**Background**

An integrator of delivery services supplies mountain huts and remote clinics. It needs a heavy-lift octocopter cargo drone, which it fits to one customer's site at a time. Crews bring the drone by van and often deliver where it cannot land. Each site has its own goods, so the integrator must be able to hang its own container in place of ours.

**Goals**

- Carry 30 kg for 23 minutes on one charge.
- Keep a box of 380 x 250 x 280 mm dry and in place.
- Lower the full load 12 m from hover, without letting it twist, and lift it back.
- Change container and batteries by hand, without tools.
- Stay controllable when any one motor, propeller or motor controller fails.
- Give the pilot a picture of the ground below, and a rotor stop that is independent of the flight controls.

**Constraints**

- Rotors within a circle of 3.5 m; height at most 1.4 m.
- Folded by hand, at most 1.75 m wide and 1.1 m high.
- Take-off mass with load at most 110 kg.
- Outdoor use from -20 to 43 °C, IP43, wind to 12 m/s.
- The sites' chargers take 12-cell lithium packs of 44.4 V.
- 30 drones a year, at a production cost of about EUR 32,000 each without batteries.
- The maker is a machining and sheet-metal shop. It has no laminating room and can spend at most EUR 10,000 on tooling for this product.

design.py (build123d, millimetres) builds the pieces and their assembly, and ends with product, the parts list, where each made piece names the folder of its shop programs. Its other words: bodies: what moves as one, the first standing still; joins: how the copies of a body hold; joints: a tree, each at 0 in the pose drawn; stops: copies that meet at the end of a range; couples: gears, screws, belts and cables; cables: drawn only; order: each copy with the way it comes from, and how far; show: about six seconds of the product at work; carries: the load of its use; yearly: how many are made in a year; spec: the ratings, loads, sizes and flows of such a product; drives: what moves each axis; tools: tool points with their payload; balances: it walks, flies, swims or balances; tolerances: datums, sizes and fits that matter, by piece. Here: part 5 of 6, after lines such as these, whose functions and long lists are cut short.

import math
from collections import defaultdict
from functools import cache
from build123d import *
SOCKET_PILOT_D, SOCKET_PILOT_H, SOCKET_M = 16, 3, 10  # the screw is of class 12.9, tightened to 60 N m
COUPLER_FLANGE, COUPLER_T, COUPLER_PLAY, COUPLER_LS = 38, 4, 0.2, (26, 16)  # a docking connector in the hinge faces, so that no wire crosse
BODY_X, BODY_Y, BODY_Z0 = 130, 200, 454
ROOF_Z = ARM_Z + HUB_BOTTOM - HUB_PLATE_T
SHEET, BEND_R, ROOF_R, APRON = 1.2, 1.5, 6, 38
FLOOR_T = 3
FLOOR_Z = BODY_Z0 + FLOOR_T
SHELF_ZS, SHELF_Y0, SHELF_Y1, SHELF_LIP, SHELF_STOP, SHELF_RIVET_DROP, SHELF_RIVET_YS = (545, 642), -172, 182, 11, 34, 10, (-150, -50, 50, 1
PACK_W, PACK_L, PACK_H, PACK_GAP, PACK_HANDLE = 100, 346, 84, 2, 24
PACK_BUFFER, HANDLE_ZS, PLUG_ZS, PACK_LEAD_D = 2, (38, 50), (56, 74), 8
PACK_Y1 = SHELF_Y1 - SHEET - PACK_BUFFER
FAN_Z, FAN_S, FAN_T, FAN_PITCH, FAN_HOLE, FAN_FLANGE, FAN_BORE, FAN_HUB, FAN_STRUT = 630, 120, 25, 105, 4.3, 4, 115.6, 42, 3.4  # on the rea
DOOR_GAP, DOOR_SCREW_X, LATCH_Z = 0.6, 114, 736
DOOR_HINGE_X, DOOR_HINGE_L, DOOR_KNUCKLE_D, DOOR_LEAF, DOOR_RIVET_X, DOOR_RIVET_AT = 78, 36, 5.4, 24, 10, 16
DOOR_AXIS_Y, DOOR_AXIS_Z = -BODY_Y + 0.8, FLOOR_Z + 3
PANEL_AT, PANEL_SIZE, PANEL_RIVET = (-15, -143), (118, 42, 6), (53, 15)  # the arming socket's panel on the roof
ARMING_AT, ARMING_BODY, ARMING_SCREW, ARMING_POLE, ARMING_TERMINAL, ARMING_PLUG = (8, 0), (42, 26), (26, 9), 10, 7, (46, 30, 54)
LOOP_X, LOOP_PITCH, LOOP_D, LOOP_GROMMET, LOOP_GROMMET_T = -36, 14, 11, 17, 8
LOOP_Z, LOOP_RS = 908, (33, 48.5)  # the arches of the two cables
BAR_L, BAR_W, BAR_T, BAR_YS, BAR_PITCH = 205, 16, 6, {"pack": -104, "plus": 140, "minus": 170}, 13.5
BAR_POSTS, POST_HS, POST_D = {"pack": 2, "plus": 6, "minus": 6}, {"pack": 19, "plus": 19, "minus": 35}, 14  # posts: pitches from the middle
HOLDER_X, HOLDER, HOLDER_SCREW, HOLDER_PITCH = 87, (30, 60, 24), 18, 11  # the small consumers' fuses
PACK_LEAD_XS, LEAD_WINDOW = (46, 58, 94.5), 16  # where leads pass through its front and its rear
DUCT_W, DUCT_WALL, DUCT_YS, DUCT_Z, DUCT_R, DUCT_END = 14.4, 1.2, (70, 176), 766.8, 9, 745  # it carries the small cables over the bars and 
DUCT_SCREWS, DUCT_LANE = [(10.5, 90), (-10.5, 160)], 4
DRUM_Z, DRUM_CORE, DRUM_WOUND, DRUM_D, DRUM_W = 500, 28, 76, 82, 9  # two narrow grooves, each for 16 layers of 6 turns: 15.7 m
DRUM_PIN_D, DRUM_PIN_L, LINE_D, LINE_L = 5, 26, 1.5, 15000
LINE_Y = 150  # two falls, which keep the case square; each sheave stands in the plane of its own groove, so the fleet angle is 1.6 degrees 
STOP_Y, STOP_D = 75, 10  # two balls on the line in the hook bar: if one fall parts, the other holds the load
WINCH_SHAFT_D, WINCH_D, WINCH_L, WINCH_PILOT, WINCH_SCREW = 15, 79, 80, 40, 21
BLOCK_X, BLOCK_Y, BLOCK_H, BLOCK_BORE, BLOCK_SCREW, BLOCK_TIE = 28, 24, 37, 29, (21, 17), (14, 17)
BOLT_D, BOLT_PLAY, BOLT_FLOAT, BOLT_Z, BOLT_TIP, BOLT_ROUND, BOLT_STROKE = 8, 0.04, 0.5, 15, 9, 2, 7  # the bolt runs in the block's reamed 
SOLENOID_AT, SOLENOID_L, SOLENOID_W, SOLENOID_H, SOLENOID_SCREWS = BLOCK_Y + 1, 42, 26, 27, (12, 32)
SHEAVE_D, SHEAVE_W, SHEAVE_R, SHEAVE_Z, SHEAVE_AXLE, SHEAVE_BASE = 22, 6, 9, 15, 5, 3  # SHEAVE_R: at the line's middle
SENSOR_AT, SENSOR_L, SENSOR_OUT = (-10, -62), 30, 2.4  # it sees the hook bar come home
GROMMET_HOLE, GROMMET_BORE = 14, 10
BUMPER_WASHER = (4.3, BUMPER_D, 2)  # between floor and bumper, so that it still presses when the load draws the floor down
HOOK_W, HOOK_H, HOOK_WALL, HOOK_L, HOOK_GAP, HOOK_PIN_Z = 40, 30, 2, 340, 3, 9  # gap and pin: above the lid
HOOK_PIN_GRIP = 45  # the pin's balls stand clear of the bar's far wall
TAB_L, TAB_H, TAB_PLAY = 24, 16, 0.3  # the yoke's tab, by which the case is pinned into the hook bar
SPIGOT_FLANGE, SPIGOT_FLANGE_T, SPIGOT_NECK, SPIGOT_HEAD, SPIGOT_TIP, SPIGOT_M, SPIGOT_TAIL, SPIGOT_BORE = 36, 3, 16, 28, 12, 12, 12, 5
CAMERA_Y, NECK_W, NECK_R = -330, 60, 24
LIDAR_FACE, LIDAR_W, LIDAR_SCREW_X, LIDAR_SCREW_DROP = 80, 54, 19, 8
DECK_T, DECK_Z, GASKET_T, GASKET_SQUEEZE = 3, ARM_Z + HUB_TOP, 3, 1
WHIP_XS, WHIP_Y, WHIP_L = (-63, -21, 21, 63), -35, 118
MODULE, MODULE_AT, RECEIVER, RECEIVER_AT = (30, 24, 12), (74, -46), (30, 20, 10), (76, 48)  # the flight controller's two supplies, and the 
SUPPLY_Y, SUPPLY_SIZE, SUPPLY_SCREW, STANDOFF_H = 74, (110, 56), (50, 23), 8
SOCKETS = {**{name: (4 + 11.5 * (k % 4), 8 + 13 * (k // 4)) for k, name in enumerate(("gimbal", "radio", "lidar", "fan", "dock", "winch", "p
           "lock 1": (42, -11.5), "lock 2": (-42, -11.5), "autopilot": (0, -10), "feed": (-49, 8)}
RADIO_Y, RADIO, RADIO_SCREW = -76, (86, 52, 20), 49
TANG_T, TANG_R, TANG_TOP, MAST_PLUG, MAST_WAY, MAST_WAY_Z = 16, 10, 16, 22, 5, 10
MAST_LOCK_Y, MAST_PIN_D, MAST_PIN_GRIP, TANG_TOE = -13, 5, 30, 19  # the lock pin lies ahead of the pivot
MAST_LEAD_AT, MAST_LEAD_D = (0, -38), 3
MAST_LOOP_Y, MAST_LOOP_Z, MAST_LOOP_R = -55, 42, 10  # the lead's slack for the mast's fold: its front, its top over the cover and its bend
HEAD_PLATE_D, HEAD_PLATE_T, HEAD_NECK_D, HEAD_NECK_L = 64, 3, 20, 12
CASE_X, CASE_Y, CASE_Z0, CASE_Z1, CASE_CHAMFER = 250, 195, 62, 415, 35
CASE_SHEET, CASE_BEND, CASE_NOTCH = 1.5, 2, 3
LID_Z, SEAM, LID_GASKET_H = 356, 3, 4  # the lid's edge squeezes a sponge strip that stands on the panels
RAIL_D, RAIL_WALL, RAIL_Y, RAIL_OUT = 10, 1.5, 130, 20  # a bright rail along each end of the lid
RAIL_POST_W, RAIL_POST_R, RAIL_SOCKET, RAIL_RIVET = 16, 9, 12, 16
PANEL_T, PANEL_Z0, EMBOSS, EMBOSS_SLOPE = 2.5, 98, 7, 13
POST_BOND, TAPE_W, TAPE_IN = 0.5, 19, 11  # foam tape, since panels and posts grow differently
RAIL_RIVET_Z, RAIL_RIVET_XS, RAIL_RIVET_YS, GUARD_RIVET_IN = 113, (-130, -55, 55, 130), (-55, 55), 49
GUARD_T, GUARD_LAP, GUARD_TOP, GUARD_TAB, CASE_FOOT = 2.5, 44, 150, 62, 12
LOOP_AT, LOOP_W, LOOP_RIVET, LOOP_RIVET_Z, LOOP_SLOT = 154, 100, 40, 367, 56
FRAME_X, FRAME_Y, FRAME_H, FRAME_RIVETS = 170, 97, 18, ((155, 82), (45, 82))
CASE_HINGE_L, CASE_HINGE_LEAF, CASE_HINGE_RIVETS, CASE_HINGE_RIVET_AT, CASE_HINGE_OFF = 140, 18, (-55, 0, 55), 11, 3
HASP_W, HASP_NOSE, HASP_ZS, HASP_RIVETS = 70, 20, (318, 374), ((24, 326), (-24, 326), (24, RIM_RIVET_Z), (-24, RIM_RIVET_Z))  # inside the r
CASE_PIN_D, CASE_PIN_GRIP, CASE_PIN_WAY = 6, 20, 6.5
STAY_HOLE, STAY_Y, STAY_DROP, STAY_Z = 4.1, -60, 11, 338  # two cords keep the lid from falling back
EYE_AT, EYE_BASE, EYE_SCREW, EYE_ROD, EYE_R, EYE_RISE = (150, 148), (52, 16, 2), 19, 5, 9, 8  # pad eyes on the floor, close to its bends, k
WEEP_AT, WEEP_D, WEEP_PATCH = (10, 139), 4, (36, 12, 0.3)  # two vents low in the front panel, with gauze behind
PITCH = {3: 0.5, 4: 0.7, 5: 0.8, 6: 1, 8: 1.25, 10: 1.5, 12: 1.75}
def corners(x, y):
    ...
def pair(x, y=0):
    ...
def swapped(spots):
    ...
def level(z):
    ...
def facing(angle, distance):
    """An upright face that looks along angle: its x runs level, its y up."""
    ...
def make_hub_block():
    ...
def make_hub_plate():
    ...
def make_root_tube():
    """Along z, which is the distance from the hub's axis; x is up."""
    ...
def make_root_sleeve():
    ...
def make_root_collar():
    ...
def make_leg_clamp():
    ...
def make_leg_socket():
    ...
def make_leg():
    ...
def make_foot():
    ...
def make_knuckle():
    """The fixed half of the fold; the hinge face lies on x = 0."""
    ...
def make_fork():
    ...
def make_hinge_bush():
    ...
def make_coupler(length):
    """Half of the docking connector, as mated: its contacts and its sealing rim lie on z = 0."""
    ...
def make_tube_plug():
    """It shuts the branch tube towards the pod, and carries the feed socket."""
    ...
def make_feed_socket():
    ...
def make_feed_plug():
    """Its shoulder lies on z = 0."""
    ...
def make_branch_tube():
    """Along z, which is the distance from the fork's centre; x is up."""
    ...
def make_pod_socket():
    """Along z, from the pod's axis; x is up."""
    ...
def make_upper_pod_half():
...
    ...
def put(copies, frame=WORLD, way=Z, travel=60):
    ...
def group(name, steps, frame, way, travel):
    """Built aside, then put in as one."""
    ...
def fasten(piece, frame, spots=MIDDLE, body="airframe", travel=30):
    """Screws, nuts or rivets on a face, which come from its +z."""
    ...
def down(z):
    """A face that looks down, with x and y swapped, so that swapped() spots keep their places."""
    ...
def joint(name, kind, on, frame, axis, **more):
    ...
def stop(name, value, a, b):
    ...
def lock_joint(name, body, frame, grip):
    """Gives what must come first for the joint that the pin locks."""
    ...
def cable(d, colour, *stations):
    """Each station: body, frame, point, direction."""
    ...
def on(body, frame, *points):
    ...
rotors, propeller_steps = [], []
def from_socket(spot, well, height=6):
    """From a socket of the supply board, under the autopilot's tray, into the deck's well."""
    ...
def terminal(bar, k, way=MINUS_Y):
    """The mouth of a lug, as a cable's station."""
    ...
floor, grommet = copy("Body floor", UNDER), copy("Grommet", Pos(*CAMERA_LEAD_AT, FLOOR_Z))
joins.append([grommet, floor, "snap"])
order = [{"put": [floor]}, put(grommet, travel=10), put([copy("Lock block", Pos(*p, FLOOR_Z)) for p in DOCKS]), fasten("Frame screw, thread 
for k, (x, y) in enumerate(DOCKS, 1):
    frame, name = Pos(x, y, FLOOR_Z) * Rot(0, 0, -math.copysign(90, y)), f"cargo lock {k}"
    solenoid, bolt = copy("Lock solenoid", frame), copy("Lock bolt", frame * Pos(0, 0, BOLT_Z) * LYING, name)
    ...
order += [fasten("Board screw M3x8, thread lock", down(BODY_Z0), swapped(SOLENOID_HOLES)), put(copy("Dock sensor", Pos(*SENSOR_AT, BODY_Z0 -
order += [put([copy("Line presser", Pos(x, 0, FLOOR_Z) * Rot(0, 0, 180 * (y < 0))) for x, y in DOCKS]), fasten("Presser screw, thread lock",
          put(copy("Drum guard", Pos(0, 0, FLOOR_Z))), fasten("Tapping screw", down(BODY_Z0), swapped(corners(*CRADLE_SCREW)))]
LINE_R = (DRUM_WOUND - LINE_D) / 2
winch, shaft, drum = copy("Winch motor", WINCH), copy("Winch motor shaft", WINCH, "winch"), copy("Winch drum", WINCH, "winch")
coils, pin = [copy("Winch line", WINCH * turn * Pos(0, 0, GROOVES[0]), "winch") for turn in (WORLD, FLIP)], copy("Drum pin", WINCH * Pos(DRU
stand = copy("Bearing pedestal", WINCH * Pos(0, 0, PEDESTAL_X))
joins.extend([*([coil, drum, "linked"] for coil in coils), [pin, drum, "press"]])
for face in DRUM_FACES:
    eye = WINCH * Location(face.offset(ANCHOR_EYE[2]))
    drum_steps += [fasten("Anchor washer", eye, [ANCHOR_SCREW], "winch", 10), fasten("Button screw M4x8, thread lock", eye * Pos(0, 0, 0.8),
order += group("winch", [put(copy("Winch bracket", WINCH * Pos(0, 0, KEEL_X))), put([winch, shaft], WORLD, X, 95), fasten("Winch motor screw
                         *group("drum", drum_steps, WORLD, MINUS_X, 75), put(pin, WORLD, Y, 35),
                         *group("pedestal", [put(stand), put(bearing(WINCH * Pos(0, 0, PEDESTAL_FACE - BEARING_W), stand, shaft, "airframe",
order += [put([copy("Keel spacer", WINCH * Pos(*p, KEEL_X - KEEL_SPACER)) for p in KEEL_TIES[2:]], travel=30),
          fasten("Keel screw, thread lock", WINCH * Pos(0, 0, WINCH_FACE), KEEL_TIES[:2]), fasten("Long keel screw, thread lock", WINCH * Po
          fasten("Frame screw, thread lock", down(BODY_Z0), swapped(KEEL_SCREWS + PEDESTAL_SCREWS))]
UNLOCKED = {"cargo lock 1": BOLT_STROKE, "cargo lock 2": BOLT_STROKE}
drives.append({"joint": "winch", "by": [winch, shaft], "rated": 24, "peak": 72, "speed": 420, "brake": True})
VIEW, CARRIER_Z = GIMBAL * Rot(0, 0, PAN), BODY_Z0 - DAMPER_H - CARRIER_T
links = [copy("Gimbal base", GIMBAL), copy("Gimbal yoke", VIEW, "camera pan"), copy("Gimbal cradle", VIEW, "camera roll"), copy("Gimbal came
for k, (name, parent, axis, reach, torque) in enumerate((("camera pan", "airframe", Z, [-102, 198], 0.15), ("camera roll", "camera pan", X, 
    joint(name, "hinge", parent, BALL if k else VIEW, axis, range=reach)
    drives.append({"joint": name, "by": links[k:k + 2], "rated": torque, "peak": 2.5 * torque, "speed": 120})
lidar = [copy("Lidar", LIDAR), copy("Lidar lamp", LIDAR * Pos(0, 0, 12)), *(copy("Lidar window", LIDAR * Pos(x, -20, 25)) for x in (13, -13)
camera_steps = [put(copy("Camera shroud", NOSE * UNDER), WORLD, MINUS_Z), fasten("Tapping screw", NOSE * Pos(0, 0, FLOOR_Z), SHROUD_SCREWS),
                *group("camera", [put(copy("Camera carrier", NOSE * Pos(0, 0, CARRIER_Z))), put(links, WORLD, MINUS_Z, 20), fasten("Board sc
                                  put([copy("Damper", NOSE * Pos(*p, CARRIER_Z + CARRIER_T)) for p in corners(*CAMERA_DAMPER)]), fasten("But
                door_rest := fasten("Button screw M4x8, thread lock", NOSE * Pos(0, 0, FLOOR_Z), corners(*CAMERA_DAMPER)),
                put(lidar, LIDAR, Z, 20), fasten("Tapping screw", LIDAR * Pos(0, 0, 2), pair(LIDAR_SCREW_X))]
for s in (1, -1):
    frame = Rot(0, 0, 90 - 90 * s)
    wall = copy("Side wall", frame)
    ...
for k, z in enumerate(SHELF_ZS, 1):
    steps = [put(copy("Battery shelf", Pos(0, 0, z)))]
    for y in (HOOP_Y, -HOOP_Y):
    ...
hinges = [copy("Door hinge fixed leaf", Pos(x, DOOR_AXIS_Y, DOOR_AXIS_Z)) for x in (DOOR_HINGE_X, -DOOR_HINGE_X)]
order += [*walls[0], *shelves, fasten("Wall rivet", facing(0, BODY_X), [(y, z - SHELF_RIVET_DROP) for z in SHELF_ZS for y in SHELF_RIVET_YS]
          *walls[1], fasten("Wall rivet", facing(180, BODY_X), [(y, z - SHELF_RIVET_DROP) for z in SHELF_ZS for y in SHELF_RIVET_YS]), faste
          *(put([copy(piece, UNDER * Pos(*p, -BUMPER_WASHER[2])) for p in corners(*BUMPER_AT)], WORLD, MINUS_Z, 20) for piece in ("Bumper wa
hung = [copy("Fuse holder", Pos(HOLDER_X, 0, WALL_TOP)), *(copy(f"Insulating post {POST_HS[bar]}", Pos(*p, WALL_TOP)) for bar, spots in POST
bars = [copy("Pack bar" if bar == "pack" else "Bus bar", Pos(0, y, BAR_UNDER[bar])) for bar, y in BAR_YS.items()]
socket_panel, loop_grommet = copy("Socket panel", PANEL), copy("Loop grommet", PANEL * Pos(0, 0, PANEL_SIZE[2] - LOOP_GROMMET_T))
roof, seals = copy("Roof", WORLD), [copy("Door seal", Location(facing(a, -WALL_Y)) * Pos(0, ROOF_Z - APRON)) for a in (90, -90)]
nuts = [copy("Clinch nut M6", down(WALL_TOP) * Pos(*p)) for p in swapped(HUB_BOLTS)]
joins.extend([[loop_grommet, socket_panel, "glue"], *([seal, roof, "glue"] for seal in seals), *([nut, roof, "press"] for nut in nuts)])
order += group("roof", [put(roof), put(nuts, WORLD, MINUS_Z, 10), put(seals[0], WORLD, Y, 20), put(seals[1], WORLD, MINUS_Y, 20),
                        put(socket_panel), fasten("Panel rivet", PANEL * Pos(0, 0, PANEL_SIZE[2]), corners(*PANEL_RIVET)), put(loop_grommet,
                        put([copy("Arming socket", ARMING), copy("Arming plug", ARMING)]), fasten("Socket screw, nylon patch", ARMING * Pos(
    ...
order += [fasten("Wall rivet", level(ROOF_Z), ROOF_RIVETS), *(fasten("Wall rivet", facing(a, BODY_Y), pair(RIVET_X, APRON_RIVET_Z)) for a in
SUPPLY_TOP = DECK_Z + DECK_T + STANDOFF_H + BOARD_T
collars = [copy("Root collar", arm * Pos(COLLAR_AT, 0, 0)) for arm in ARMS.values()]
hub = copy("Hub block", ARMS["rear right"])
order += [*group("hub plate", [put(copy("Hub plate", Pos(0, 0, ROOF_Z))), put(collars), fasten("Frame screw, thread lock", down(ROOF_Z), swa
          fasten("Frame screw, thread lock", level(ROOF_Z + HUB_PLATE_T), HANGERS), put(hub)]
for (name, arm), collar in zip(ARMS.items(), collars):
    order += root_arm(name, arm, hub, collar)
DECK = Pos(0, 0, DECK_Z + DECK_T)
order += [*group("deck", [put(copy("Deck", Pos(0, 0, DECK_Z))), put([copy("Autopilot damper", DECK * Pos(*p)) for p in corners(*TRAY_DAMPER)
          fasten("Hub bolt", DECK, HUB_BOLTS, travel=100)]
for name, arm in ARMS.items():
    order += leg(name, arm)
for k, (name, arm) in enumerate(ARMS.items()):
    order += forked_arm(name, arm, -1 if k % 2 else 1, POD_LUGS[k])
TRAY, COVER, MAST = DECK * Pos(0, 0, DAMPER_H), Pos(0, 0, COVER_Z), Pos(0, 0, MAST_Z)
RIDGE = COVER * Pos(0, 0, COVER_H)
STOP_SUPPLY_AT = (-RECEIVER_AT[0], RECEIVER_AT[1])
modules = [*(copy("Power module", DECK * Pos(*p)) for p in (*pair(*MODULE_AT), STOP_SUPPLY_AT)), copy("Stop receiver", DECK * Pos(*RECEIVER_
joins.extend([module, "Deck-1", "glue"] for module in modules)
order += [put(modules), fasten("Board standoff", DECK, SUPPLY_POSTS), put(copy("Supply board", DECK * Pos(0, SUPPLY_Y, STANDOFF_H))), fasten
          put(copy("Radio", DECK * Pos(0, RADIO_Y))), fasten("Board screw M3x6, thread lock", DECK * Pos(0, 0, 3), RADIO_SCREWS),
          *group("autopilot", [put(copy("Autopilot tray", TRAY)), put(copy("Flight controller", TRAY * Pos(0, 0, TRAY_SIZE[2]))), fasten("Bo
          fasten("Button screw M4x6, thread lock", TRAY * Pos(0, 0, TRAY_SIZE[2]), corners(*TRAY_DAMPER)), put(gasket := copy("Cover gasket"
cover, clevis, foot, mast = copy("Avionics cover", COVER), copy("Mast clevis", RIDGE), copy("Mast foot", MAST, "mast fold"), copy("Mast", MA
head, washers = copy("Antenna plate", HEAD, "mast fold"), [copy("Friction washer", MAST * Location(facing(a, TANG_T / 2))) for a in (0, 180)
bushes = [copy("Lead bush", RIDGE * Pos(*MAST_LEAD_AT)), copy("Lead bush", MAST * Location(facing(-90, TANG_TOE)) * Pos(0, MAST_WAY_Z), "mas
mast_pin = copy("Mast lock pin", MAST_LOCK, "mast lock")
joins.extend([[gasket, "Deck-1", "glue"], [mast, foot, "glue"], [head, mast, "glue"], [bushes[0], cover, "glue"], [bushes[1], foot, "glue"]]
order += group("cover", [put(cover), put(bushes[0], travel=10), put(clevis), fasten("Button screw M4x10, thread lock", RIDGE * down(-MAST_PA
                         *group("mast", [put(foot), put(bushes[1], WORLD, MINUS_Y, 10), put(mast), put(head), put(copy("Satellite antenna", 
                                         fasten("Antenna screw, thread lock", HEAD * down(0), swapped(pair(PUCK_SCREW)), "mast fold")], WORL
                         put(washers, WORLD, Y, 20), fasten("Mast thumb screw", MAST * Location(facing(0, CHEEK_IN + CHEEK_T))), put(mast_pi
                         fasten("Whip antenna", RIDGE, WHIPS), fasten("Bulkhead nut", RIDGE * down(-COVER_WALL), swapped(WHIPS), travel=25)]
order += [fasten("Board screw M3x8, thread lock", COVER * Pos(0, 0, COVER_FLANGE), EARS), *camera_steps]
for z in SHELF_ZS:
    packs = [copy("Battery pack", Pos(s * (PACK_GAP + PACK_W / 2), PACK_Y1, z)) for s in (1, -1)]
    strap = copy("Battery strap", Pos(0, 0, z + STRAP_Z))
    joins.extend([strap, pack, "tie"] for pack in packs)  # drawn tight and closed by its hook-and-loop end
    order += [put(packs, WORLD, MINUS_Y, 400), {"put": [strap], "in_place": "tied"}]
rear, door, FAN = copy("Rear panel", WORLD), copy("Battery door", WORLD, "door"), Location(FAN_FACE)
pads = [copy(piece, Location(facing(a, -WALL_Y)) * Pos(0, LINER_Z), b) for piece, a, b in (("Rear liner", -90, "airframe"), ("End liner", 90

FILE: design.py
leaves = [copy("Door hinge moving leaf", Location(Plane((x, DOOR_AXIS_Y, DOOR_AXIS_Z), x_dir=MINUS_X, z_dir=Y)), "door") for x in (DOOR_HINGE_X, -DOOR_HINGE_X)]
fan = [copy("Fan frame", FAN), copy("Fan rotor", FAN, "fan")]
joins.extend([[pads[0], rear, "glue"], [pads[1], door, "glue"]])
joint("fan", "hinge", "airframe", FAN, Z)
drives.append({"joint": "fan", "by": fan, "rated": 0.008, "peak": 0.015, "speed": 2400 * 6})
order += [*group("rear panel", [put(rear), put(fan, WORLD, Y, 20), *(put(copy("Lock nut M4", FAN * Pos(x, y, FAN_FLANGE)), FAN, (x, y, 0), 20) for x, y in FAN_SCREWS),
                                fasten("Button screw M4x12, thread lock", FAN * down(-SHEET), FAN_SCREWS), put(copy("Fan hood", FAN), WORLD, Y, 40),
                                fasten("Tapping screw", FAN * down(-SHEET), swapped(HOOD_SCREWS)), put(pads[0], WORLD, MINUS_Y)], WORLD, Y, 30),
          fasten("Button screw M4x6, thread lock", facing(90, BODY_Y), BACK_SCREWS),
          *group("door", [put(door), put(pads[1], WORLD, Y), *(put([a, b], WORLD, Y) for a, b in zip(hinges, leaves)), fasten("Wall rivet", facing(-90, BODY_Y), [(x, DOOR_AXIS_Z + DOOR_RIVET_AT) for x in DOOR_RIVET_XS], "door")], WORLD, MINUS_Y, 40),
          fasten("Floor rivet", down(BODY_Z0), [(DOOR_AXIS_Y + DOOR_RIVET_AT, x) for x in DOOR_RIVET_XS])]
for k, s in enumerate((1, -1), 1):
    frame = Location(facing(-90, BODY_Y)) * Pos(s * DOOR_SCREW_X, LATCH_Z) * Rot(0, 0, 90 + 90 * s)
    latch = [copy("Latch housing", frame, "door"), copy("Latch lever", frame, f"door latch {k}")]
    joins.append([latch[0], door, "press"])
    order.append({**put(latch, frame, Z, 15), "turn": {"at": at(frame), "axis": along(frame, Z), "angle": 90 * s}})
    joint(f"door latch {k}", "hinge", "door", frame, (0, 0, s), holds_by=latch)
joint("door", "hinge", "airframe", Pos(0, DOOR_AXIS_Y, DOOR_AXIS_Z), X, range=[0, 90], after={"door latch 1": 90, "door latch 2": 90}, holds_by=["Latch lever-1", "Side wall-1"])
stop("door", 0, door, "Side wall-1")
stop("door", 90, door, door_rest["put"][0])

# ---------------------------------------------------------------- cargo case
HOOK, LID, TUB, TOP, HANGING = "cargo line", "case lid", "case tub", Pos(0, 0, CASE_Z1), Pos(0, 0, HOOK_Z)
LINE_BEND = 3 * LINE_D
LINE_TURN = LINE_BEND / 2 - SPIGOT_TAIL
STOPS = [Location(Plane((x * STOP_Y / LINE_Y, math.copysign(STOP_Y, y), LINE_TURN - LINE_BEND), x_dir=Z, z_dir=(x, y, 0))) for x, y in DOCKS]
order += group("hook", [put(copy("Hook bar", HANGING, HOOK)), *(put(copy("Line stop", HANGING * place, HOOK), WORLD, (0, y, 0), 105) for place, (_, y) in zip(STOPS, DOCKS)),
                        *(put(copy("Spigot nut, thread lock", HANGING * Pos(x, y) * down(-HOOK_WALL), HOOK), WORLD, (0, y, 0), 40) for x, y in DOCKS),
                        fasten("Cargo spigot", HANGING, DOCKS, HOOK)], WORLD, MINUS_Z, 45)
order[-1]["aside"] = {f"Lock bolt-{k}": [0, -math.copysign(BOLT_STROKE, y), 0] for k, (_, y) in enumerate(DOCKS, 1)}
CORNERS = [(1, 1, 0), (-1, 1, 90), (-1, -1, 180), (1, -1, 270)]
lid, tub = copy("Case lid", TOP, LID), copy("Case floor", Pos(0, 0, CASE_Z0), TUB)
yoke = copy("Cargo yoke", TOP, LID)
lid_steps = [put(lid), put(copy("Cargo frame", TOP * Pos(0, 0, -CASE_SHEET), LID), WORLD, MINUS_Z), fasten("Frame rivet", TOP, FRAME_HOLES, LID), put(yoke, WORLD, MINUS_Z, 70),
             fasten("Button screw M4x10, thread lock", TOP, YOKE_SCREWS, LID)]
guards = [copy("Lid corner guard", TOP * Pos(i * CASE_X, j * CASE_Y) * Rot(0, 0, a), LID) for i, j, a in CORNERS]
joins.extend([guard, lid, "glue"] for guard in guards)
lid_steps += [put(guards), fasten("Lid rivet", TOP * Pos(0, 0, GUARD_T), LID_GUARD_HOLES, LID)]
for a in (0, 180):
    frame = TOP * Rot(0, 0, a)
    lid_steps += [put([copy("Strap loop", frame * Pos(*p), LID) for p in pair(LOOP_AT, CASE_Y)], frame, Y), fasten("Lid rivet", facing(90 + a, CASE_Y + GUARD_T), [(x, LOOP_RIVET_Z) for x in LOOP_RIVET_XS], LID)]
for k, slope in enumerate(SHOULDERS, 1):
    frame = TOP * Location(slope)
    rail, ends = copy("Lid rail", frame * Pos(0, 0, RAIL_OUT) * LYING, LID), [frame * Rot(0, 0, a) * Pos(RAIL_Y, 0) for a in (0, 180)]
    feet = [copy("Rail post", end, LID) for end in ends]
    joins.extend([rail, post, "glue"] for post in feet)
    lid_steps += [*group(f"rail {k}", [put(rail), *(put(post, end, X, 20) for post, end in zip(feet, ends))], frame, Z, 20), fasten("Lid rivet", frame * Pos(0, 0, GUARD_T), corners(RAIL_Y, RAIL_RIVET), LID)]
posts = [copy("Case post", Pos(i * (TUB_X - TUB_Y) * (a % 180 > 0), -j * (TUB_X - TUB_Y) * (a % 180 > 0)) * Rot(0, 0, a), TUB) for i, j, a in CORNERS]
PAN_UNDER = down(CASE_Z0)
tub_steps = [put(tub), put([copy("Lashing eye", Pos(*p, CASE_Z0 + CASE_SHEET), TUB) for p in corners(*EYE_AT)]), fasten("Eye washer", PAN_UNDER, swapped(EYE_SCREWS), TUB, 10),
             fasten("Eye screw", PAN_UNDER * Pos(0, 0, 1), swapped(EYE_SCREWS), TUB), fasten("Lock nut M5", level(CASE_Z0 + CASE_SHEET + EYE_BASE[2]), EYE_SCREWS, TUB, 15)]
for piece, a, half, rivets, ends in (("Case front panel", -90, TUB_Y, RAIL_RIVET_XS[::3], (2, 3)), ("Case end panel", 0, TUB_X, RAIL_RIVET_YS, (3, 0)), ("Case rear panel", 90, TUB_Y, RAIL_RIVET_XS[::3], (0, 1)), ("Case end panel", 180, TUB_X, RAIL_RIVET_YS, (1, 2))):
    face = Location(facing(a, half))
    panel = copy(piece, face * Pos(0, PANEL_Z0), TUB)
    tapes = [copy("Foam tape", face * Pos(s * (panel_size(piece.split()[1])[0] - TAPE_IN), PANEL_Z0), TUB) for s in (-1, 1)]
    joins.extend([tape, other, "glue"] for tape, k in zip(tapes, ends) for other in (panel, posts[k]))
    tub_steps += [put(panel, face), fasten("Rail rivet", face * Pos(0, 0, PANEL_T), [(x, RAIL_RIVET_Z) for x in rivets], TUB), put(tapes, face, MINUS_Z, 10)]
tub_steps += [*(put(post, WORLD, (-i, -j, 0), 30) for post, (i, j, a) in zip(posts, CORNERS)),
              put([copy("Floor corner guard", Pos(i * CASE_X, j * CASE_Y, CASE_Z0) * Rot(0, 0, a + 90) * FLIP, TUB) for i, j, a in CORNERS], WORLD, MINUS_Z, 110)]
for face in (facing(0, TUB_X), facing(180, TUB_X)):
    tub_steps += [put(copy("End rim", Location(face.offset(-CASE_SHEET)), TUB), Location(face), MINUS_Z, 10), fasten("Rail rivet", face.offset(PANEL_T), END_RIM_RIVETS, TUB)]
for a, half, across in ((-90, CASE_Y, CASE_X), (0, CASE_X, CASE_Y), (90, CASE_Y, CASE_X), (180, CASE_X, CASE_Y)):
    tub_steps.append(fasten("Guard rivet", facing(a, half + GUARD_T), pair(across - GUARD_RIVET_IN, RAIL_RIVET_Z), TUB))
CASE_HINGE, FRONT = Pos(0, -CASE_Y - CASE_HINGE_OFF, SEAM_Z), facing(-90, CASE_Y + CASE_SHEET)
leaves = [copy("Case hinge lid leaf", CASE_HINGE * Location(facing(-90, 0)), LID), copy("Case hinge tub leaf", CASE_HINGE * Location(facing(-90, 0)) * Rot(0, 0, 180), TUB)]
BACK, CASE_LOCK = Location(facing(90, TUB_Y)), Location(facing(90, CASE_Y)) * Pos(0, CASE_Z1 + YOKE_PIN_Z)
hasp, case_pin = copy("Hasp", BACK * Pos(0, 0, -CASE_SHEET), TUB), copy("Case lock pin", CASE_LOCK, "case lock")
lid_holes, INSIDE_FRONT = [(x, SEAM_Z + CASE_HINGE_RIVET_AT) for x in CASE_HINGE_RIVETS], Location(facing(90, -TUB_Y))
caps = [copy("Rim corner", Pos(i * CASE_X, j * CASE_Y, LID_Z - SEAM) * Rot(0, 0, a), TUB) for i, j, a in CORNERS]
front_strips = [copy("Load strip", INSIDE_FRONT * Pos(x, 0, CASE_SHEET), TUB) for x, _ in STRIP_FEET]
rear_strips = [copy("Load strip", BACK * Pos(x, 0, -2 * CASE_SHEET), TUB) for x, _ in STRIP_FEET]
front_rim, patch, lid_gasket = copy("Front rim", INSIDE_FRONT, TUB), copy("Vent patch", INSIDE_FRONT * Pos(0, WEEP_AT[1]), TUB), copy("Lid gasket", Pos(0, 0, LID_Z - SEAM), TUB)
joins.extend([*([cap, post, "glue"] for cap, post in zip(caps, posts)), [patch, "Case front panel-1", "glue"], *([lid_gasket, rim, "glue"] for rim in (front_rim, hasp, "End rim-1", "End rim-2"))])
tub_steps += [*(put(cap, WORLD, (i, j, 0), 20) for cap, (i, j, a) in zip(caps, CORNERS)), put(patch, WORLD, Y, 10),
              put(hasp, WORLD, MINUS_Y, 20), fasten("Rail rivet", BACK * Pos(0, 0, PANEL_T), [*HASP_RIVETS, *RIM_RIVETS], TUB),
              put(rear_strips, WORLD, MINUS_Y, 20), fasten("Strip rivet", BACK * Pos(0, 0, PANEL_T), STRIP_FEET + STRIP_TOPS, TUB),
              put(front_rim, WORLD, Y, 20), fasten("Rail rivet", facing(-90, CASE_Y), RIM_RIVETS, TUB),
              put(front_strips, WORLD, Y, 20), fasten("Strip rivet", facing(-90, CASE_Y), STRIP_FEET, TUB), put(lid_gasket, travel=30),
              put(leaves, WORLD, MINUS_Y, 20), fasten("Hinge rivet", FRONT, [TUB_HINGE_RIVETS[1]], TUB), fasten("Long hinge rivet", FRONT, STRIP_TOPS, TUB)]
order += group("case", [*tub_steps, *group("lid", lid_steps, WORLD, Z, 40), fasten("Frame rivet", FRONT, lid_holes[::2], LID), fasten("Button screw M4x10, thread lock", FRONT, [lid_holes[1]], LID),
                        put(case_pin, WORLD, Y, 35)], WORLD, MINUS_Z, 25)
HOOK_LOCK = Location(facing(0, HOOK_W / 2)) * Pos(0, CASE_Z1 + HOOK_PIN_Z)
order.append(put(hook_pin := copy("Hook pin", HOOK_LOCK, "hook lock"), WORLD, X, 60))
joint(HOOK, "cord", "airframe", Pos(0, 0, BODY_Z0), MINUS_Z, range=[0, LINE_L], after=UNLOCKED)  # it hangs midway between the two falls; the winch lifts the load off the bolts before they are drawn
joint(LID, "slide", HOOK, TOP, MINUS_Z, range=[0, TAB_H], comes_out=True, after=lock_joint("hook lock", HOOK, HOOK_LOCK, HOOK_PIN_GRIP), holds_by=[hook_pin, yoke])  # one pin frees the case, to leave or to load it
# In use the case stands on the ground and its lid swings up until the stay cords are taut; here the tub swings from the hanging lid
joint(TUB, "hinge", LID, CASE_HINGE, MINUS_X, range=[0, 100], after={**UNLOCKED, "winch": 1000, **lock_joint("case lock", LID, CASE_LOCK, CASE_PIN_GRIP)}, holds_by=[case_pin, hasp])
order += propeller_steps

# ---------------------------------------------------------------- wiring
# Rails:
#   44.4 V, 290 A in hover, 326 A late in the flight, 1008 A with all motors at peak torque: four packs, each with its own 200 A fuse, 16 mm2 -> pack bar -> arming socket -> plug and loop, 2 x 35 mm2 -> plus bar;
#     minus bar back to the packs. Nothing that is switched lies in this path. In aluminium, the craft hovers on a twentieth more.
#   44.4 V, 36 A (126 A for seconds) to each pod: a 100 A fuse, and a red and a black 8 AWG wire to the fold's docking connector, and on from there to the feed socket, into which both speed controllers plug, each with a 70 A fuse on its board.
#     The contacts close as the arm is spread, and are dead until the arming plug is in. Each arm's bundle runs in a braided sleeve
#   44.4 V from the pack bar through the five-way fuse holder, 10 A each: the winch (6 A; driver, brake and encoder built in; commands by CAN), the supply board (1.2 A), and three power modules.
#   5.2 V, 3 A from each of two power modules, for the flight controller and its satellite antenna alone; either is enough. With the supply board dead, the craft still flies home.
#   5.2 V from the third power module, for the stop receiver alone: it shares no fuse, converter or plug with the radio.
#   12 V, 5 A from the supply board, 3.6 A at most, a resettable fuse at each outlet: gimbal, radio, lidar, fan, dock sensor and the two locks.
# Each motor: three 14 AWG phases from its own speed controller, 26 A in hover; the controller's shunt holds it to 63 A. Throttle, current and temperature go by the grey cable, over the supply board's pod sockets; no sensor.
# Stop: the pilot's stop button is on a transmitter of its own, outside the rotors' ring. The stop receiver's two channels together clamp all sixteen throttle lines, and the first stops the winch.
#   The clamp works from the receiver's 5 V, with the supply board dead too; a second lead tells the flight controller, which cuts the throttles itself. The arming plug isolates the rotors.
# Locks and fan: a low-side switch each on the supply board. The locks' switches and the dock sensor report to the flight controller, which stops the winch at the dock and slackens it only when both bolts are in.
# Data: the camera's video goes to the radio by Ethernet; the radio's control link has its own lead to the flight controller; each pack reports current, charge and temperature on a second CAN bus.
A = "airframe"


def fall(side, x):
    """The line from the drum over a sheave, down through its spigot into the hook bar. It leaves the drum below towards the rear, and above towards the front."""
    y, z = LINE_Y - SHEAVE_R, FLOOR_Z + BLOCK_H + SHEAVE_Z
    rise = math.atan2(z - DRUM_Z, y) + math.asin((SHEAVE_R + side * LINE_R) / math.hypot(y, z - DRUM_Z))
    c, s = math.cos(rise), math.sin(rise)
    way = (0, side * c, s)
    return [*on(A, WORLD, ((x, LINE_R * s, DRUM_Z - side * LINE_R * c), way), ((x, side * (y - 16 * c - SHEAVE_R * s), z - 16 * s + SHEAVE_R * c), way), ((x, side * y, z + SHEAVE_R), (0, side, 0)),
                ((x, side * LINE_Y, z), MINUS_Z), ((x, side * LINE_Y, z - SHEAVE_Z), MINUS_Z)),
            *on(HOOK, HANGING, ((x, side * LINE_Y, SPIGOT_TOP - 2), MINUS_Z), ((x, side * LINE_Y, LINE_TURN), MINUS_Z))]


for side, groove in zip((1, -1), GROOVES):
    cable(LINE_D, "white", *fall(side, groove))
ACROSS, RUN = (-DOCKS[0][0], -LINE_Y, 0), 1 - LINE_BEND / LINE_Y
cable(LINE_D, "white", *on(HOOK, HANGING, ((*DOCKS[0], LINE_TURN), MINUS_Z), *(((x * RUN, y * RUN, LINE_TURN - LINE_BEND), ACROSS) for x, y in DOCKS), ((*DOCKS[1], LINE_TURN), Z)))  # the same line, along the hook bar
for s in (1, -1):  # the lid's stays
    cable(3, "black", *on(LID, TOP, ((s * (FRAME_X - 5), STAY_Y, -CASE_SHEET - STAY_DROP), (s, 0, 0)), ((s * (FRAME_X + 3), STAY_Y, -CASE_SHEET - STAY_DROP), (s, 0, 0))),
          *on(TUB, WORLD, ((s * 210, STAY_Y / 2, 232), Y), ((s * (TUB_X - 3), 0, STAY_Z), (s, 0, 0)), ((s * CASE_X, 0, STAY_Z), (s, 0, 0))))
PLUG_Y, LEAD_BEND = PACK_Y1 - PACK_L - 10, 3 * PACK_LEAD_D

for z, k in zip(SHELF_ZS, (7, 5)):
    for s in (1, -1):
        for colour, x, y, bar in (("red", PACK_LEAD_XS[1], PLUG_Y - 4, "pack"), ("black", PACK_LEAD_XS[0], PLUG_Y, "minus")):
            end, start = terminal(bar, s * k, Y), on(A, WORLD, ((s * x, y, z + PLUG_ZS[1]), Z))
            high = end[2][2]
            if z == SHELF_ZS[0]:  # up past the upper pack's handle
                x, y = PACK_LEAD_XS[2], y - 5 * (bar == "pack")
                start += on(A, WORLD, ((s * x, y, SHELF_ZS[1] + HANDLE_ZS[0] - 2), Z))
            start += on(A, WORLD, ((s * x, y, high - LEAD_BEND), Z)) * (high - LEAD_BEND > start[-1][2][2] + 1)
            cable(PACK_LEAD_D, colour, *start, *on(A, WORLD, ((s * x, y + LEAD_BEND, high), Y), *[((s * k * BAR_PITCH, -40, high), Y)] * (bar == "minus")), end)
for (x, _), r, s, k in zip(LOOP_HOLES, LOOP_RS, (-1, 1), (-5, -7)):  # from the plug's top in an arch, down through the roof and along the left to the plus bar
    x, y, pole, end = PANEL_AT[0] + x, PANEL_AT[1], TONGUE_AT[0] + s * (ARMING_POLE - 1), terminal("plus", k, Y)
    cable(LOOP_D, "black", *on(A, WORLD, ((pole, y, ROOF_Z + PANEL_SIZE[2] + 6 + ARMING_PLUG[2]), Z), ((pole, y, LOOP_Z), Z), ((pole - r, y, LOOP_Z + r), MINUS_X), ((pole - 2 * r, y, LOOP_Z), MINUS_Z),
                               ((x, y, ROOF_Z + 12), MINUS_Z), ((x, y, WALL_TOP), MINUS_Z), ((x, y + 3 * LOOP_D, WALL_TOP - 3 * LOOP_D), Y), ((k * BAR_PITCH, 60, end[2][2]), Y)), end)


def from_board(name, well, shift=0):
    """From a socket of the supply board down the hub's well."""
    return from_socket((SOCKETS[name][0], SOCKETS[name][1] + shift), well) + on(A, WORLD, ((*well, ROOF_Z + 6), MINUS_Z))


def backward(stations):
    return [(body, frame, p, tuple(-v for v in way)) for body, frame, p, way in stations[::-1]]


def socket_top(name):
    return SOCKETS[name][0], SUPPLY_Y + SOCKETS[name][1], SUPPLY_TOP + 6


def over_bars(lane, start=34):
    """Small cables run rearward through the duct in rows of three, and turn down behind the cover."""
    x, row = (DUCT_LANE - 0.2) * (lane % 3 - 1), lane // 3
    z, rear = DUCT_Z + DUCT_LANE * (row + 0.5), DUCT_YS[1] + DUCT_R + DUCT_LANE * (row + 1) / 2
    return on(A, WORLD, ((x, start, z), Y), ((x, DUCT_YS[1], z), Y), ((x, rear, DUCT_Z - DUCT_R), MINUS_Z), ((x, rear, DUCT_END), MINUS_Z))


def behind_packs(lane, x, start=34):
    return over_bars(lane, start) + on(A, WORLD, ((x, 187, 690), MINUS_Z), ((x, 187, 520), MINUS_Z))


def fused(way, colour):
    """One of the fuse holder's five ways."""
    return A, WORLD, (HOLDER_X - HOLDER[0] / 2, HOLDER_PITCH * (way - 2), 772 if colour == "red" else 766), MINUS_X


HOLDER_Z = WALL_TOP - HOLDER[2] / 2
cable(5, "red", terminal("pack", 3), *on(A, WORLD, ((3 * BAR_PITCH + 18, -141, 760), (1, 0, 0.3)), ((3 * BAR_PITCH + 36, -122, HOLDER_Z), Y), ((HOLDER_X, -HOLDER[1] / 2, HOLDER_Z), Y)))
cable(5, "black", terminal("minus", 0), *on(A, WORLD, ((0, 92, 745), MINUS_Y), ((24, 68, 764), X), ((62, 68, HOLDER_Z), X), ((HOLDER_X, HOLDER[1] / 2, HOLDER_Z), MINUS_Y)))
for colour, s in (("red", 1), ("black", -1)):
    for way, side in enumerate((1, -1)):  # the power modules' feeds
        x, y = 5 * side + 1.3 * s, -8
        cable(2.5, colour, fused(way, colour), *on(A, WORLD, ((x + 18, y, 768 + 2 * s), MINUS_X), ((x, y, ROOF_Z + 4), Z), ((x, y, DECK_Z - 2), Z), ((x + 10 * side, y - 8, DECK_Z + 9), (side, -0.8, 0))),
              *on(A, DECK, ((side * 36, 2 * s - 33, 10), (side, -0.5, 0)), ((side * (MODULE_AT[0] - MODULE[0] / 2), MODULE_AT[1] + 6 + 2 * s, 7), (side, 0, 0))))
    x, y = 1.3 * s - 9, -3
    cable(2.5, colour, fused(2, colour), *on(A, WORLD, ((x + 18, y, 768 + 2 * s), MINUS_X), ((x, y, ROOF_Z + 4), Z), ((x, y, DECK_Z - 2), Z), ((x - 12, y + 4, DECK_Z + 9), (-1, 0.4, 0))),
          *on(A, DECK, ((-58, 16 + 2 * s, 6), (-0.5, 1, 0)), ((STOP_SUPPLY_AT[0] + 10 + 2 * s, STOP_SUPPLY_AT[1] - MODULE[1] / 2, 6), Y)))  # the stop's feed
    cable(4, colour, *from_board("feed", (2 + 2 * s, 2), 2.5 * s), *on(A, WORLD, ((26, 8, 769 + 3 * s), X)), *backward([fused(3, colour)]))  # the supply board's feed
    cable(3, colour, fused(4, colour), *on(A, WORLD, ((40, 21, 769 + 3 * s), MINUS_X)), *behind_packs(2 if s < 0 else 5, 72 + 2 * s, 62),
          *on(A, WORLD, ((80, 130, DRUM_Z - 7 + 2 * s), MINUS_Y), ((85, WINCH_D / 2 - 1, DRUM_Z - 7 + 2 * s), MINUS_Y)))  # winch power
cable(3, "grey", *from_board("winch", (4, 6)), *behind_packs(8, 78), *on(A, WORLD, ((82, 130, DRUM_Z), MINUS_Y), ((85, WINCH_D / 2, DRUM_Z), MINUS_Y)))  # winch commands
cable(3, "grey", *from_board("fan", (0, 8)), *over_bars(1), *on(A, WORLD, ((0, 187, FAN_Z + 12), MINUS_Z), ((0, BODY_Y, FAN_Z), Y)))
for name, (_, y), lane, x in zip(("lock 1", "lock 2"), DOCKS, (0, 3), (-66, -70)):  # coil and switch
    y = math.copysign(LINE_Y - SOLENOID_AT - SOLENOID_L / 2, y)
    cable(3, "grey", *from_board(name, (-4, 8 - lane)), *behind_packs(lane, x), *on(A, WORLD, ((x, 150, 470), MINUS_Y), ((x, y + 24, 470), MINUS_Y), ((x + 24, y, 470), X), ((-SOLENOID_W / 2, y, 470), X)))
cable(3, "grey", *from_board("dock", (0, 5)), *behind_packs(6, -74),
      *on(A, WORLD, ((-74, 150, 494), MINUS_Y), ((-74, SENSOR_AT[1] + 24, 494), MINUS_Y), ((-50, SENSOR_AT[1], 494), X), ((-12, SENSOR_AT[1], 494), X), ((*SENSOR_AT, BODY_Z0 - SENSOR_OUT + SENSOR_L), MINUS_Z)))
video = [*on(A, DECK, ((0, RADIO_Y + RADIO[1] / 2, 9), Y), ((0, -18, 9), Y)), *on(A, WORLD, ((0, -5, DECK_Z - 1), MINUS_Z), ((0, -5, ROOF_Z + 6), MINUS_Z))]  # Ethernet, from the radio
for start, lane, x, hole, shift in ((from_board("gimbal", (-4, -1)), 4, -78, (-2.2, 1), 0), (video, 7, -83, (2.2, 1), 4.2), (from_board("lidar", (-7, 2)), 9, -88, (0, -2.6), None)):
    u, v = CAMERA_LEAD_AT[0] + hole[0], CAMERA_LEAD_AT[1] + hole[1]
    tail = ([((19, -254, 436), MINUS_Y), ((38, CAMERA_Y, 426), MINUS_Y), ((0, CAMERA_Y - 68, 426), MINUS_Y), ((0, CAMERA_Y - LIDAR_FACE, 426), MINUS_Y)] if shift is None else
            [((14 + shift, -256, 441), MINUS_Y), ((6 + shift, -285, 449), MINUS_Y), ((shift, CAMERA_Y + 14, 449), MINUS_Y), ((shift, CAMERA_Y, CARRIER_Z), MINUS_Z)])
    cable(3 if shift is None else 4, "black", *start, *behind_packs(lane, x), *on(A, WORLD, ((x, 130, 476), MINUS_Y), ((x, v + 36, 476), MINUS_Y), ((x + 36, v, 476), X), ((u - 16, v, 476), X),
                                                                                     ((u, v, FLOOR_Z + 3), MINUS_Z), ((u, v, BODY_Z0 - 3), MINUS_Z), ((u + 4, v - 20, 437), MINUS_Y), *tail))
for z, x, well in ((SHELF_ZS[0], 1.4, -2.6), (SHELF_ZS[1], 1.4, 0)):  # the packs' data leads, spliced at their socket
    for s in (1, -1):
        y, high = PLUG_Y + well, 740 - 2 * well
        cable(2.5, "grey", *on(A, WORLD, ((s * (PACK_GAP + PACK_W / 2 - 16), y, z + PLUG_ZS[0] + 9), (-s, 0, 0)), ((s * x, y, z + PLUG_ZS[1] + 8), Z), ((s * x, y + 16, high), Y), ((s * x, -40, high), Y)),
              *backward(from_board("packs", (s * x, well - 8))))
for x in WHIP_XS:
    cable(2.5, "brown", *on(A, RIDGE, ((x, WHIP_Y, -10), MINUS_Z)), *on(A, DECK, ((x / 2, RADIO_Y + RADIO[1] / 2, 10), MINUS_Y)))
cable(6, "grey", *on(A, WORLD, (socket_top("autopilot"), Z)), *on(A, TRAY, ((-18, 40, 42), MINUS_Y), ((-28, 4, 21), MINUS_Z)))  # flight controller, 30 cores
cable(4, "grey", *on(A, WORLD, (socket_top("radio"), Z)), *on(A, TRAY, ((26, 50, 30), (0.3, -1, 0)), ((33, 10, 30), MINUS_Y), ((33, -40, 26), MINUS_Y)), *on(A, DECK, ((33, RADIO_Y + 16, RADIO[2] - 4), MINUS_Z)))  # radio
cable(2.5, "grey", *on(A, DECK, ((22, RADIO_Y + 16, RADIO[2] - 4), Z)), *on(A, TRAY, ((25, -32, 34), Y), ((28, -5, 21), MINUS_Z)))  # control link
cable(3, "grey", *on(A, WORLD, (socket_top("stop"), Z)), *on(A, DECK, ((58, 72, 32), (1, -1.2, 0)), ((*RECEIVER_AT, RECEIVER[2]), MINUS_Z)))  # stop receiver
cable(3, "grey", *on(A, DECK, ((*STOP_SUPPLY_AT, MODULE[2]), Z), ((-56, 35, 26), X), ((50, 35, 26), X), ((RECEIVER_AT[0] - 8, RECEIVER_AT[1] - 4, RECEIVER[2]), MINUS_Z)))  # its supply
cable(2.5, "grey", *on(A, DECK, ((RECEIVER_AT[0] + 8, RECEIVER_AT[1] - 4, RECEIVER[2]), Z)), *on(A, TRAY, ((58, 22, 34), (-1, -0.8, 0)), ((38, 6, 21), MINUS_Z)))  # its lead to the flight controller
for s in (1, -1):  # from the power modules
    cable(3, "grey", *on(A, DECK, ((s * MODULE_AT[0], MODULE_AT[1], MODULE[2]), Z)), *on(A, TRAY, ((s * 54, -24, 34), (-s, 1, 0)), ((s * 38, -6, 21), MINUS_Z)))
cable(MAST_LEAD_D, "black", *on(A, TRAY, ((-28, -6, 21), Z), ((-18, -28, 36), (1, -0.8, 0.2))), *on(A, RIDGE, ((*MAST_LEAD_AT, -6), Z), ((*MAST_LEAD_AT, 8), Z)),
      *on(A, RIDGE, ((0, MAST_LOOP_Y, MAST_LOOP_Z - MAST_LOOP_R), Z), ((0, MAST_LOOP_Y + MAST_LOOP_R, MAST_LOOP_Z), Y)),
      *on("mast fold", MAST, ((0, -TANG_TOE - 3, MAST_WAY_Z), Y), ((0, -2.5, MAST_WAY_Z), Y), ((0, 0, MAST_WAY_Z + 3), Z), ((0, 0, MAST_TOP + HEAD_PLATE_T), Z)))  # satellite antenna

BLACK, PAINT, PRINTED = "#1e1e21 anodised", "#232326 paint", "#202022 plastic"
AL, AL_HARD, AL_SHEET, STAINLESS = "aluminium 6061-T6", "aluminium 7075-T6", "aluminium 5052-H32", "stainless steel 303"


def made(material, finish, *names, **more):
    return {name: {"folder": name.lower().replace(" ", "_"), "material": material, "finish": finish, **more} for name in names}


def bought(name, material, finish, grams, *threads, **more):
    return {"bought": name, "material": material, "finish": finish, "grams": grams, **({"threads": list(threads)} if threads else {}), **more}


def thread(m, start, end, male=False, pitch=None):
    return {"male": male, "d": m, "pitch": pitch or PITCH[m], "from": list(start), "to": list(end)}


def threads(m, spots, z0, z1):
    return [thread(m, (*p, z0), (*p, z1)) for p in spots]


def standard(name, finish="#202022 zinc flake"):
    return {"bought": name, "finish": finish}


def rivet(size, head="large flange", finish="aluminium"):
    return bought(f"closed-end blind rivet ISO15973 {size}, {head}, aluminium with steel mandrel", "aluminium AlMg3.5", finish, 0.7, set=True)


def lock_pin(d, grip, kilonewtons, grams):
    return bought(f"ball lock pin {d} x {grip}, button head, hardened stainless, {kilonewtons} kN double shear", "stainless steel 17-4PH, hardened", "stainless steel", grams)


MOTOR_KIT = "frameless brushless outrunner motor 8512, 100 KV, 36 slots, 42 poles, 2.8 N m, class H winding, magnets for 150 C, sensorless, with a three-pole plug"
WINCH_UNIT = "brushless planetary gear motor 48 V, 39:1, 72 N m at stall, 24 N m rated, 70 rpm, IP65, with spring-applied brake of 1.2 N m on the motor, encoder and CAN driver"
GIMBAL_UNIT = "three-axis brushless gimbal camera, 10x zoom, with motors and encoders, Ethernet video, 12 V 6 W"
LOCK_UNIT, CASE_HINGE_UNIT = "solenoid bolt 12 V 12 W, stroke 7, spring return, floating bolt 8, with a switch that reports it shut", "piano hinge 36 x 1.5, 140 long, aluminium"
ARMING_UNIT, LIDAR_UNIT = "latching anti-spark arming connector pair, two contacts in parallel, 500 A, 1100 A for 10 s, with precharge resistor", "lidar range finder 100 m, 12 V 1 W, CAN"
FEED_UNIT, LEAD_BLOCK_UNIT = "twin two-pole keyed power connector, 2 x 60 A, socket with two plugs", "upright lead block with a ball-bearing sheave 22, for line to 3 mm, breaks at 6 kN"
FAN_UNIT, LATCH_UNIT = "axial fan 120 x 120 x 25 with its brushless motor, 12 V 3.6 W, 135 m3/h", "press-in quarter-turn lever latch, captive, spring-loaded with detents, hole 12, grip 2.4"
COUPLER_KIND = "docking connector 34 with butt contacts, 60 V, four poles of 100 A (200 A for 10 s) and two four-pole signal inserts, rear-release crimp contacts, IP54 when mated"

if __name__ == "__main__":
    assembly = Compound(children=[
        *[p * make_body_floor() for p in places["Body floor"]],  # Body floor
        *[p * make_grommet(GROMMET_HOLE, GROMMET_BORE, FLOOR_T, 18) for p in places["Grommet"]],  # Grommet
        *[p * make_lock_block() for p in places["Lock block"]],  # Lock block
        *[p * make_button_screw(5, 10) for p in places["Frame screw, thread lock"]],  # Frame screw, thread lock
        *[p * make_lock_solenoid() for p in places["Lock solenoid"]],  # Lock solenoid
        *[p * make_lock_bolt() for p in places["Lock bolt"]],  # Lock bolt
        *[p * make_lead_block() for p in places["Lead block"]],  # Lead block
        *[p * make_lead_sheave() for p in places["Lead sheave"]],  # Lead sheave
        *[p * make_line_guide() for p in places["Line guide"]],  # Line guide
        *[p * make_line_presser() for p in places["Line presser"]],  # Line presser
        *[p * make_button_screw(3, 5) for p in places["Presser screw, thread lock"]],  # Presser screw, thread lock
        *[p * make_drum_guard() for p in places["Drum guard"]],  # Drum guard
        *[p * make_dock_sensor() for p in places["Dock sensor"]],  # Dock sensor
        *[p * make_nut(8, 13, 4) for p in places["Sensor nut"]],  # Sensor nut
        *[p * make_button_screw(5, 20) for p in places["Keel screw, thread lock"]],  # Keel screw, thread lock
        *[p * make_button_screw(5, 30) for p in places["Long keel screw, thread lock"]],  # Long keel screw, thread lock
        *[p * make_washer(5.3, 10, KEEL_SPACER) for p in places["Keel spacer"]],  # Keel spacer
        *[p * make_button_screw(3, 8) for p in places["Board screw M3x8, thread lock"]],  # Board screw M3x8, thread lock
        *[p * make_washer(*BUMPER_WASHER) for p in places["Bumper washer"]],  # Bumper washer
        *[p * make_cargo_bumper() for p in places["Cargo bumper"]],  # Cargo bumper
        *[p * make_button_screw(4, 8) for p in places["Button screw M4x8, thread lock"]],  # Button screw M4x8, thread lock
        *[p * make_winch_motor() for p in places["Winch motor"]],  # Winch motor
        *[p * make_winch_motor_shaft() for p in places["Winch motor shaft"]],  # Winch motor shaft
        *[p * make_winch_drum() for p in places["Winch drum"]],  # Winch drum
        *[p * make_winch_line() for p in places["Winch line"]],  # Winch line
        *[p * make_washer(4.3, 9, 0.8) for p in places["Anchor washer"]],  # Anchor washer
        *[p * make_line_stop() for p in places["Line stop"]],  # Line stop
        *[p * make_drum_pin() for p in places["Drum pin"]],  # Drum pin
        *[p * make_bearing_pedestal() for p in places["Bearing pedestal"]],  # Bearing pedestal
        *[p * make_winch_bracket() for p in places["Winch bracket"]],  # Winch bracket
        *[p * make_button_screw(4, 16) for p in places["Winch motor screw, thread lock"]],  # Winch motor screw, thread lock
        *[p * make_bearing_outer_ring() for p in places["Bearing outer ring"]],  # Bearing outer ring
        *[p * make_bearing_inner_ring() for p in places["Bearing inner ring"]],  # Bearing inner ring
        *[p * make_gimbal_base() for p in places["Gimbal base"]],  # Gimbal base
        *[p * make_gimbal_yoke() for p in places["Gimbal yoke"]],  # Gimbal yoke
        *[p * make_gimbal_cradle() for p in places["Gimbal cradle"]],  # Gimbal cradle
        *[p * make_gimbal_camera() for p in places["Gimbal camera"]],  # Gimbal camera
        *[p * make_lidar() for p in places["Lidar"]],  # Lidar
        *[p * make_lidar_window() for p in places["Lidar window"]],  # Lidar window
        *[p * make_lidar_lamp() for p in places["Lidar lamp"]],  # Lidar lamp
        *[p * make_camera_shroud() for p in places["Camera shroud"]],  # Camera shroud
        *[p * make_tapping_screw() for p in places["Tapping screw"]],  # Tapping screw
        *[p * make_camera_carrier() for p in places["Camera carrier"]],  # Camera carrier
        *[p * make_damper() for p in places["Damper"]],  # Damper
        *[p * make_damper() for p in places["Autopilot damper"]],  # Autopilot damper
        *[p * make_button_screw(4, 6) for p in places["Button screw M4x6, thread lock"]],  # Button screw M4x6, thread lock
        *[p * make_side_wall() for p in places["Side wall"]],  # Side wall
        *[p * make_clinch_nut(4) for p in places["Clinch nut M4"]],  # Clinch nut M4
        *[p * make_clinch_nut(5) for p in places["Clinch nut M5"]],  # Clinch nut M5

        *[p * make_clinch_nut(6) for p in places["Clinch nut M6"]],  # Clinch nut M6
        *[p * make_side_liner() for p in places["Side liner"]],  # Side liner
        *[p * make_battery_shelf() for p in places["Battery shelf"]],  # Battery shelf
        *[p * make_pack_hoop() for p in places["Pack hoop"]],  # Pack hoop
        *[p * make_door_hinge_fixed_leaf() for p in places["Door hinge fixed leaf"]],  # Door hinge fixed leaf
        *[p * make_rivet(4, 2 * SHEET) for p in places["Wall rivet"]],  # Wall rivet
        *[p * make_rivet(4, FLOOR_T + SHEET) for p in places["Floor rivet"]],  # Floor rivet
        *[p * make_fuse_holder() for p in places["Fuse holder"]],  # Fuse holder
        *[p * make_insulating_post(POST_HS["plus"]) for p in places["Insulating post 19"]],  # Insulating post 19
        *[p * make_insulating_post(POST_HS["minus"]) for p in places["Insulating post 35"]],  # Insulating post 35
        *[p * make_fuse_post() for p in places["Fuse post"]],  # Fuse post
        *[p * make_pod_fuse() for p in places["Pod fuse"]],  # Pod fuse
        *[p * make_socket_panel() for p in places["Socket panel"]],  # Socket panel
        *[p * make_loop_grommet() for p in places["Loop grommet"]],  # Loop grommet
        *[p * make_roof() for p in places["Roof"]],  # Roof
        *[p * make_door_seal() for p in places["Door seal"]],  # Door seal
        *[p * make_bus_bar() for p in places["Bus bar"]],  # Bus bar
        *[p * make_pack_bar() for p in places["Pack bar"]],  # Pack bar
        *[p * make_terminal_cover() for p in places["Terminal cover"]],  # Terminal cover
        *[p * make_cable_duct() for p in places["Cable duct"]],  # Cable duct
        *[p * make_button_screw(6, 12) for p in places["Tongue screw, thread lock"]],  # Tongue screw, thread lock
        *[p * make_button_screw(4, 12) for p in places["Button screw M4x12, thread lock"]],  # Button screw M4x12, thread lock
        *[p * make_cable_lug(16) for p in places["Cable lug 16"]],  # Cable lug 16
        *[p * make_cable_lug(35) for p in places["Cable lug 35"]],  # Cable lug 35
        *[p * make_cable_lug(6) for p in places["Cable lug 6"]],  # Cable lug 6
        *[p * make_cable_lug(10) for p in places["Cable lug 10"]],  # Cable lug 10
        *[p * make_button_screw(6, 10) for p in places["Terminal screw, thread lock"]],  # Terminal screw, thread lock
        *[p * make_rivet(4, PANEL_SIZE[2] + SHEET) for p in places["Panel rivet"]],  # Panel rivet
        *[p * make_arming_socket() for p in places["Arming socket"]],  # Arming socket
        *[p * make_arming_plug() for p in places["Arming plug"]],  # Arming plug
        *[p * make_button_screw(3, 8) for p in places["Socket screw, nylon patch"]],  # Socket screw, nylon patch
        *[p * make_root_collar() for p in places["Root collar"]],  # Root collar
        *[p * make_hub_block() for p in places["Hub block"]],  # Hub block
        *[p * make_hub_plate() for p in places["Hub plate"]],  # Hub plate
        *[p * make_root_tube() for p in places["Root tube"]],  # Root tube
        *[p * make_root_sleeve() for p in places["Root sleeve"]],  # Root sleeve
        *[p * make_leg_clamp() for p in places["Leg clamp"]],  # Leg clamp
        *[p * make_knuckle() for p in places["Knuckle"]],  # Knuckle
        *[p * make_button_screw(5, 60) for p in places["Leg clamp bolt"]],  # Leg clamp bolt
        *[p * make_lock_nut(5) for p in places["Lock nut M5"]],  # Lock nut M5
        *[p * make_cap_screw(4, 55) for p in places["Cross bolt"]],  # Cross bolt
        *[p * make_lock_nut(4) for p in places["Lock nut M4"]],  # Lock nut M4
        *[p * make_deck() for p in places["Deck"]],  # Deck
        *[p * make_cap_screw(6, 80) for p in places["Hub bolt"]],  # Hub bolt
        *[p * make_leg_socket() for p in places["Leg socket"]],  # Leg socket
        *[p * make_leg() for p in places["Leg"]],  # Leg
        *[p * make_foot() for p in places["Foot"]],  # Foot
        *[p * make_cap_screw(SOCKET_M, 30) for p in places["Leg socket screw, thread lock"]],  # Leg socket screw, thread lock
        *[p * make_button_screw(5, 45) for p in places["Leg bolt"]],  # Leg bolt
        *[p * make_fork() for p in places["Fork"]],  # Fork
        *[p * make_coupler(COUPLER_LS[0]) for p in places["Fold socket"]],  # Fold socket
        *[p * make_coupler(COUPLER_LS[1]) for p in places["Fold plug"]],  # Fold plug
        *[p * make_hinge_bush() for p in places["Hinge bush"]],  # Hinge bush
        *[p * make_branch_tube() for p in places["Branch tube"]],  # Branch tube
        *[p * make_pod_socket() for p in places["Pod socket"]],  # Pod socket
        *[p * make_upper_pod_half() for p in places["Upper pod half"]],  # Upper pod half
        *[p * make_lower_pod_half() for p in places["Lower pod half"]],  # Lower pod half
        *[p * make_pod_dowel() for p in places["Pod dowel"]],  # Pod dowel
        *[p * make_phase_socket() for p in places["Phase socket"]],  # Phase socket
        *[p * make_tube_plug() for p in places["Tube plug"]],  # Tube plug
        *[p * make_feed_socket() for p in places["Feed socket"]],  # Feed socket
        *[p * make_feed_plug() for p in places["Feed plug"]],  # Feed plug
        *[p * make_pod_breather() for p in places["Pod breather"]],  # Pod breather
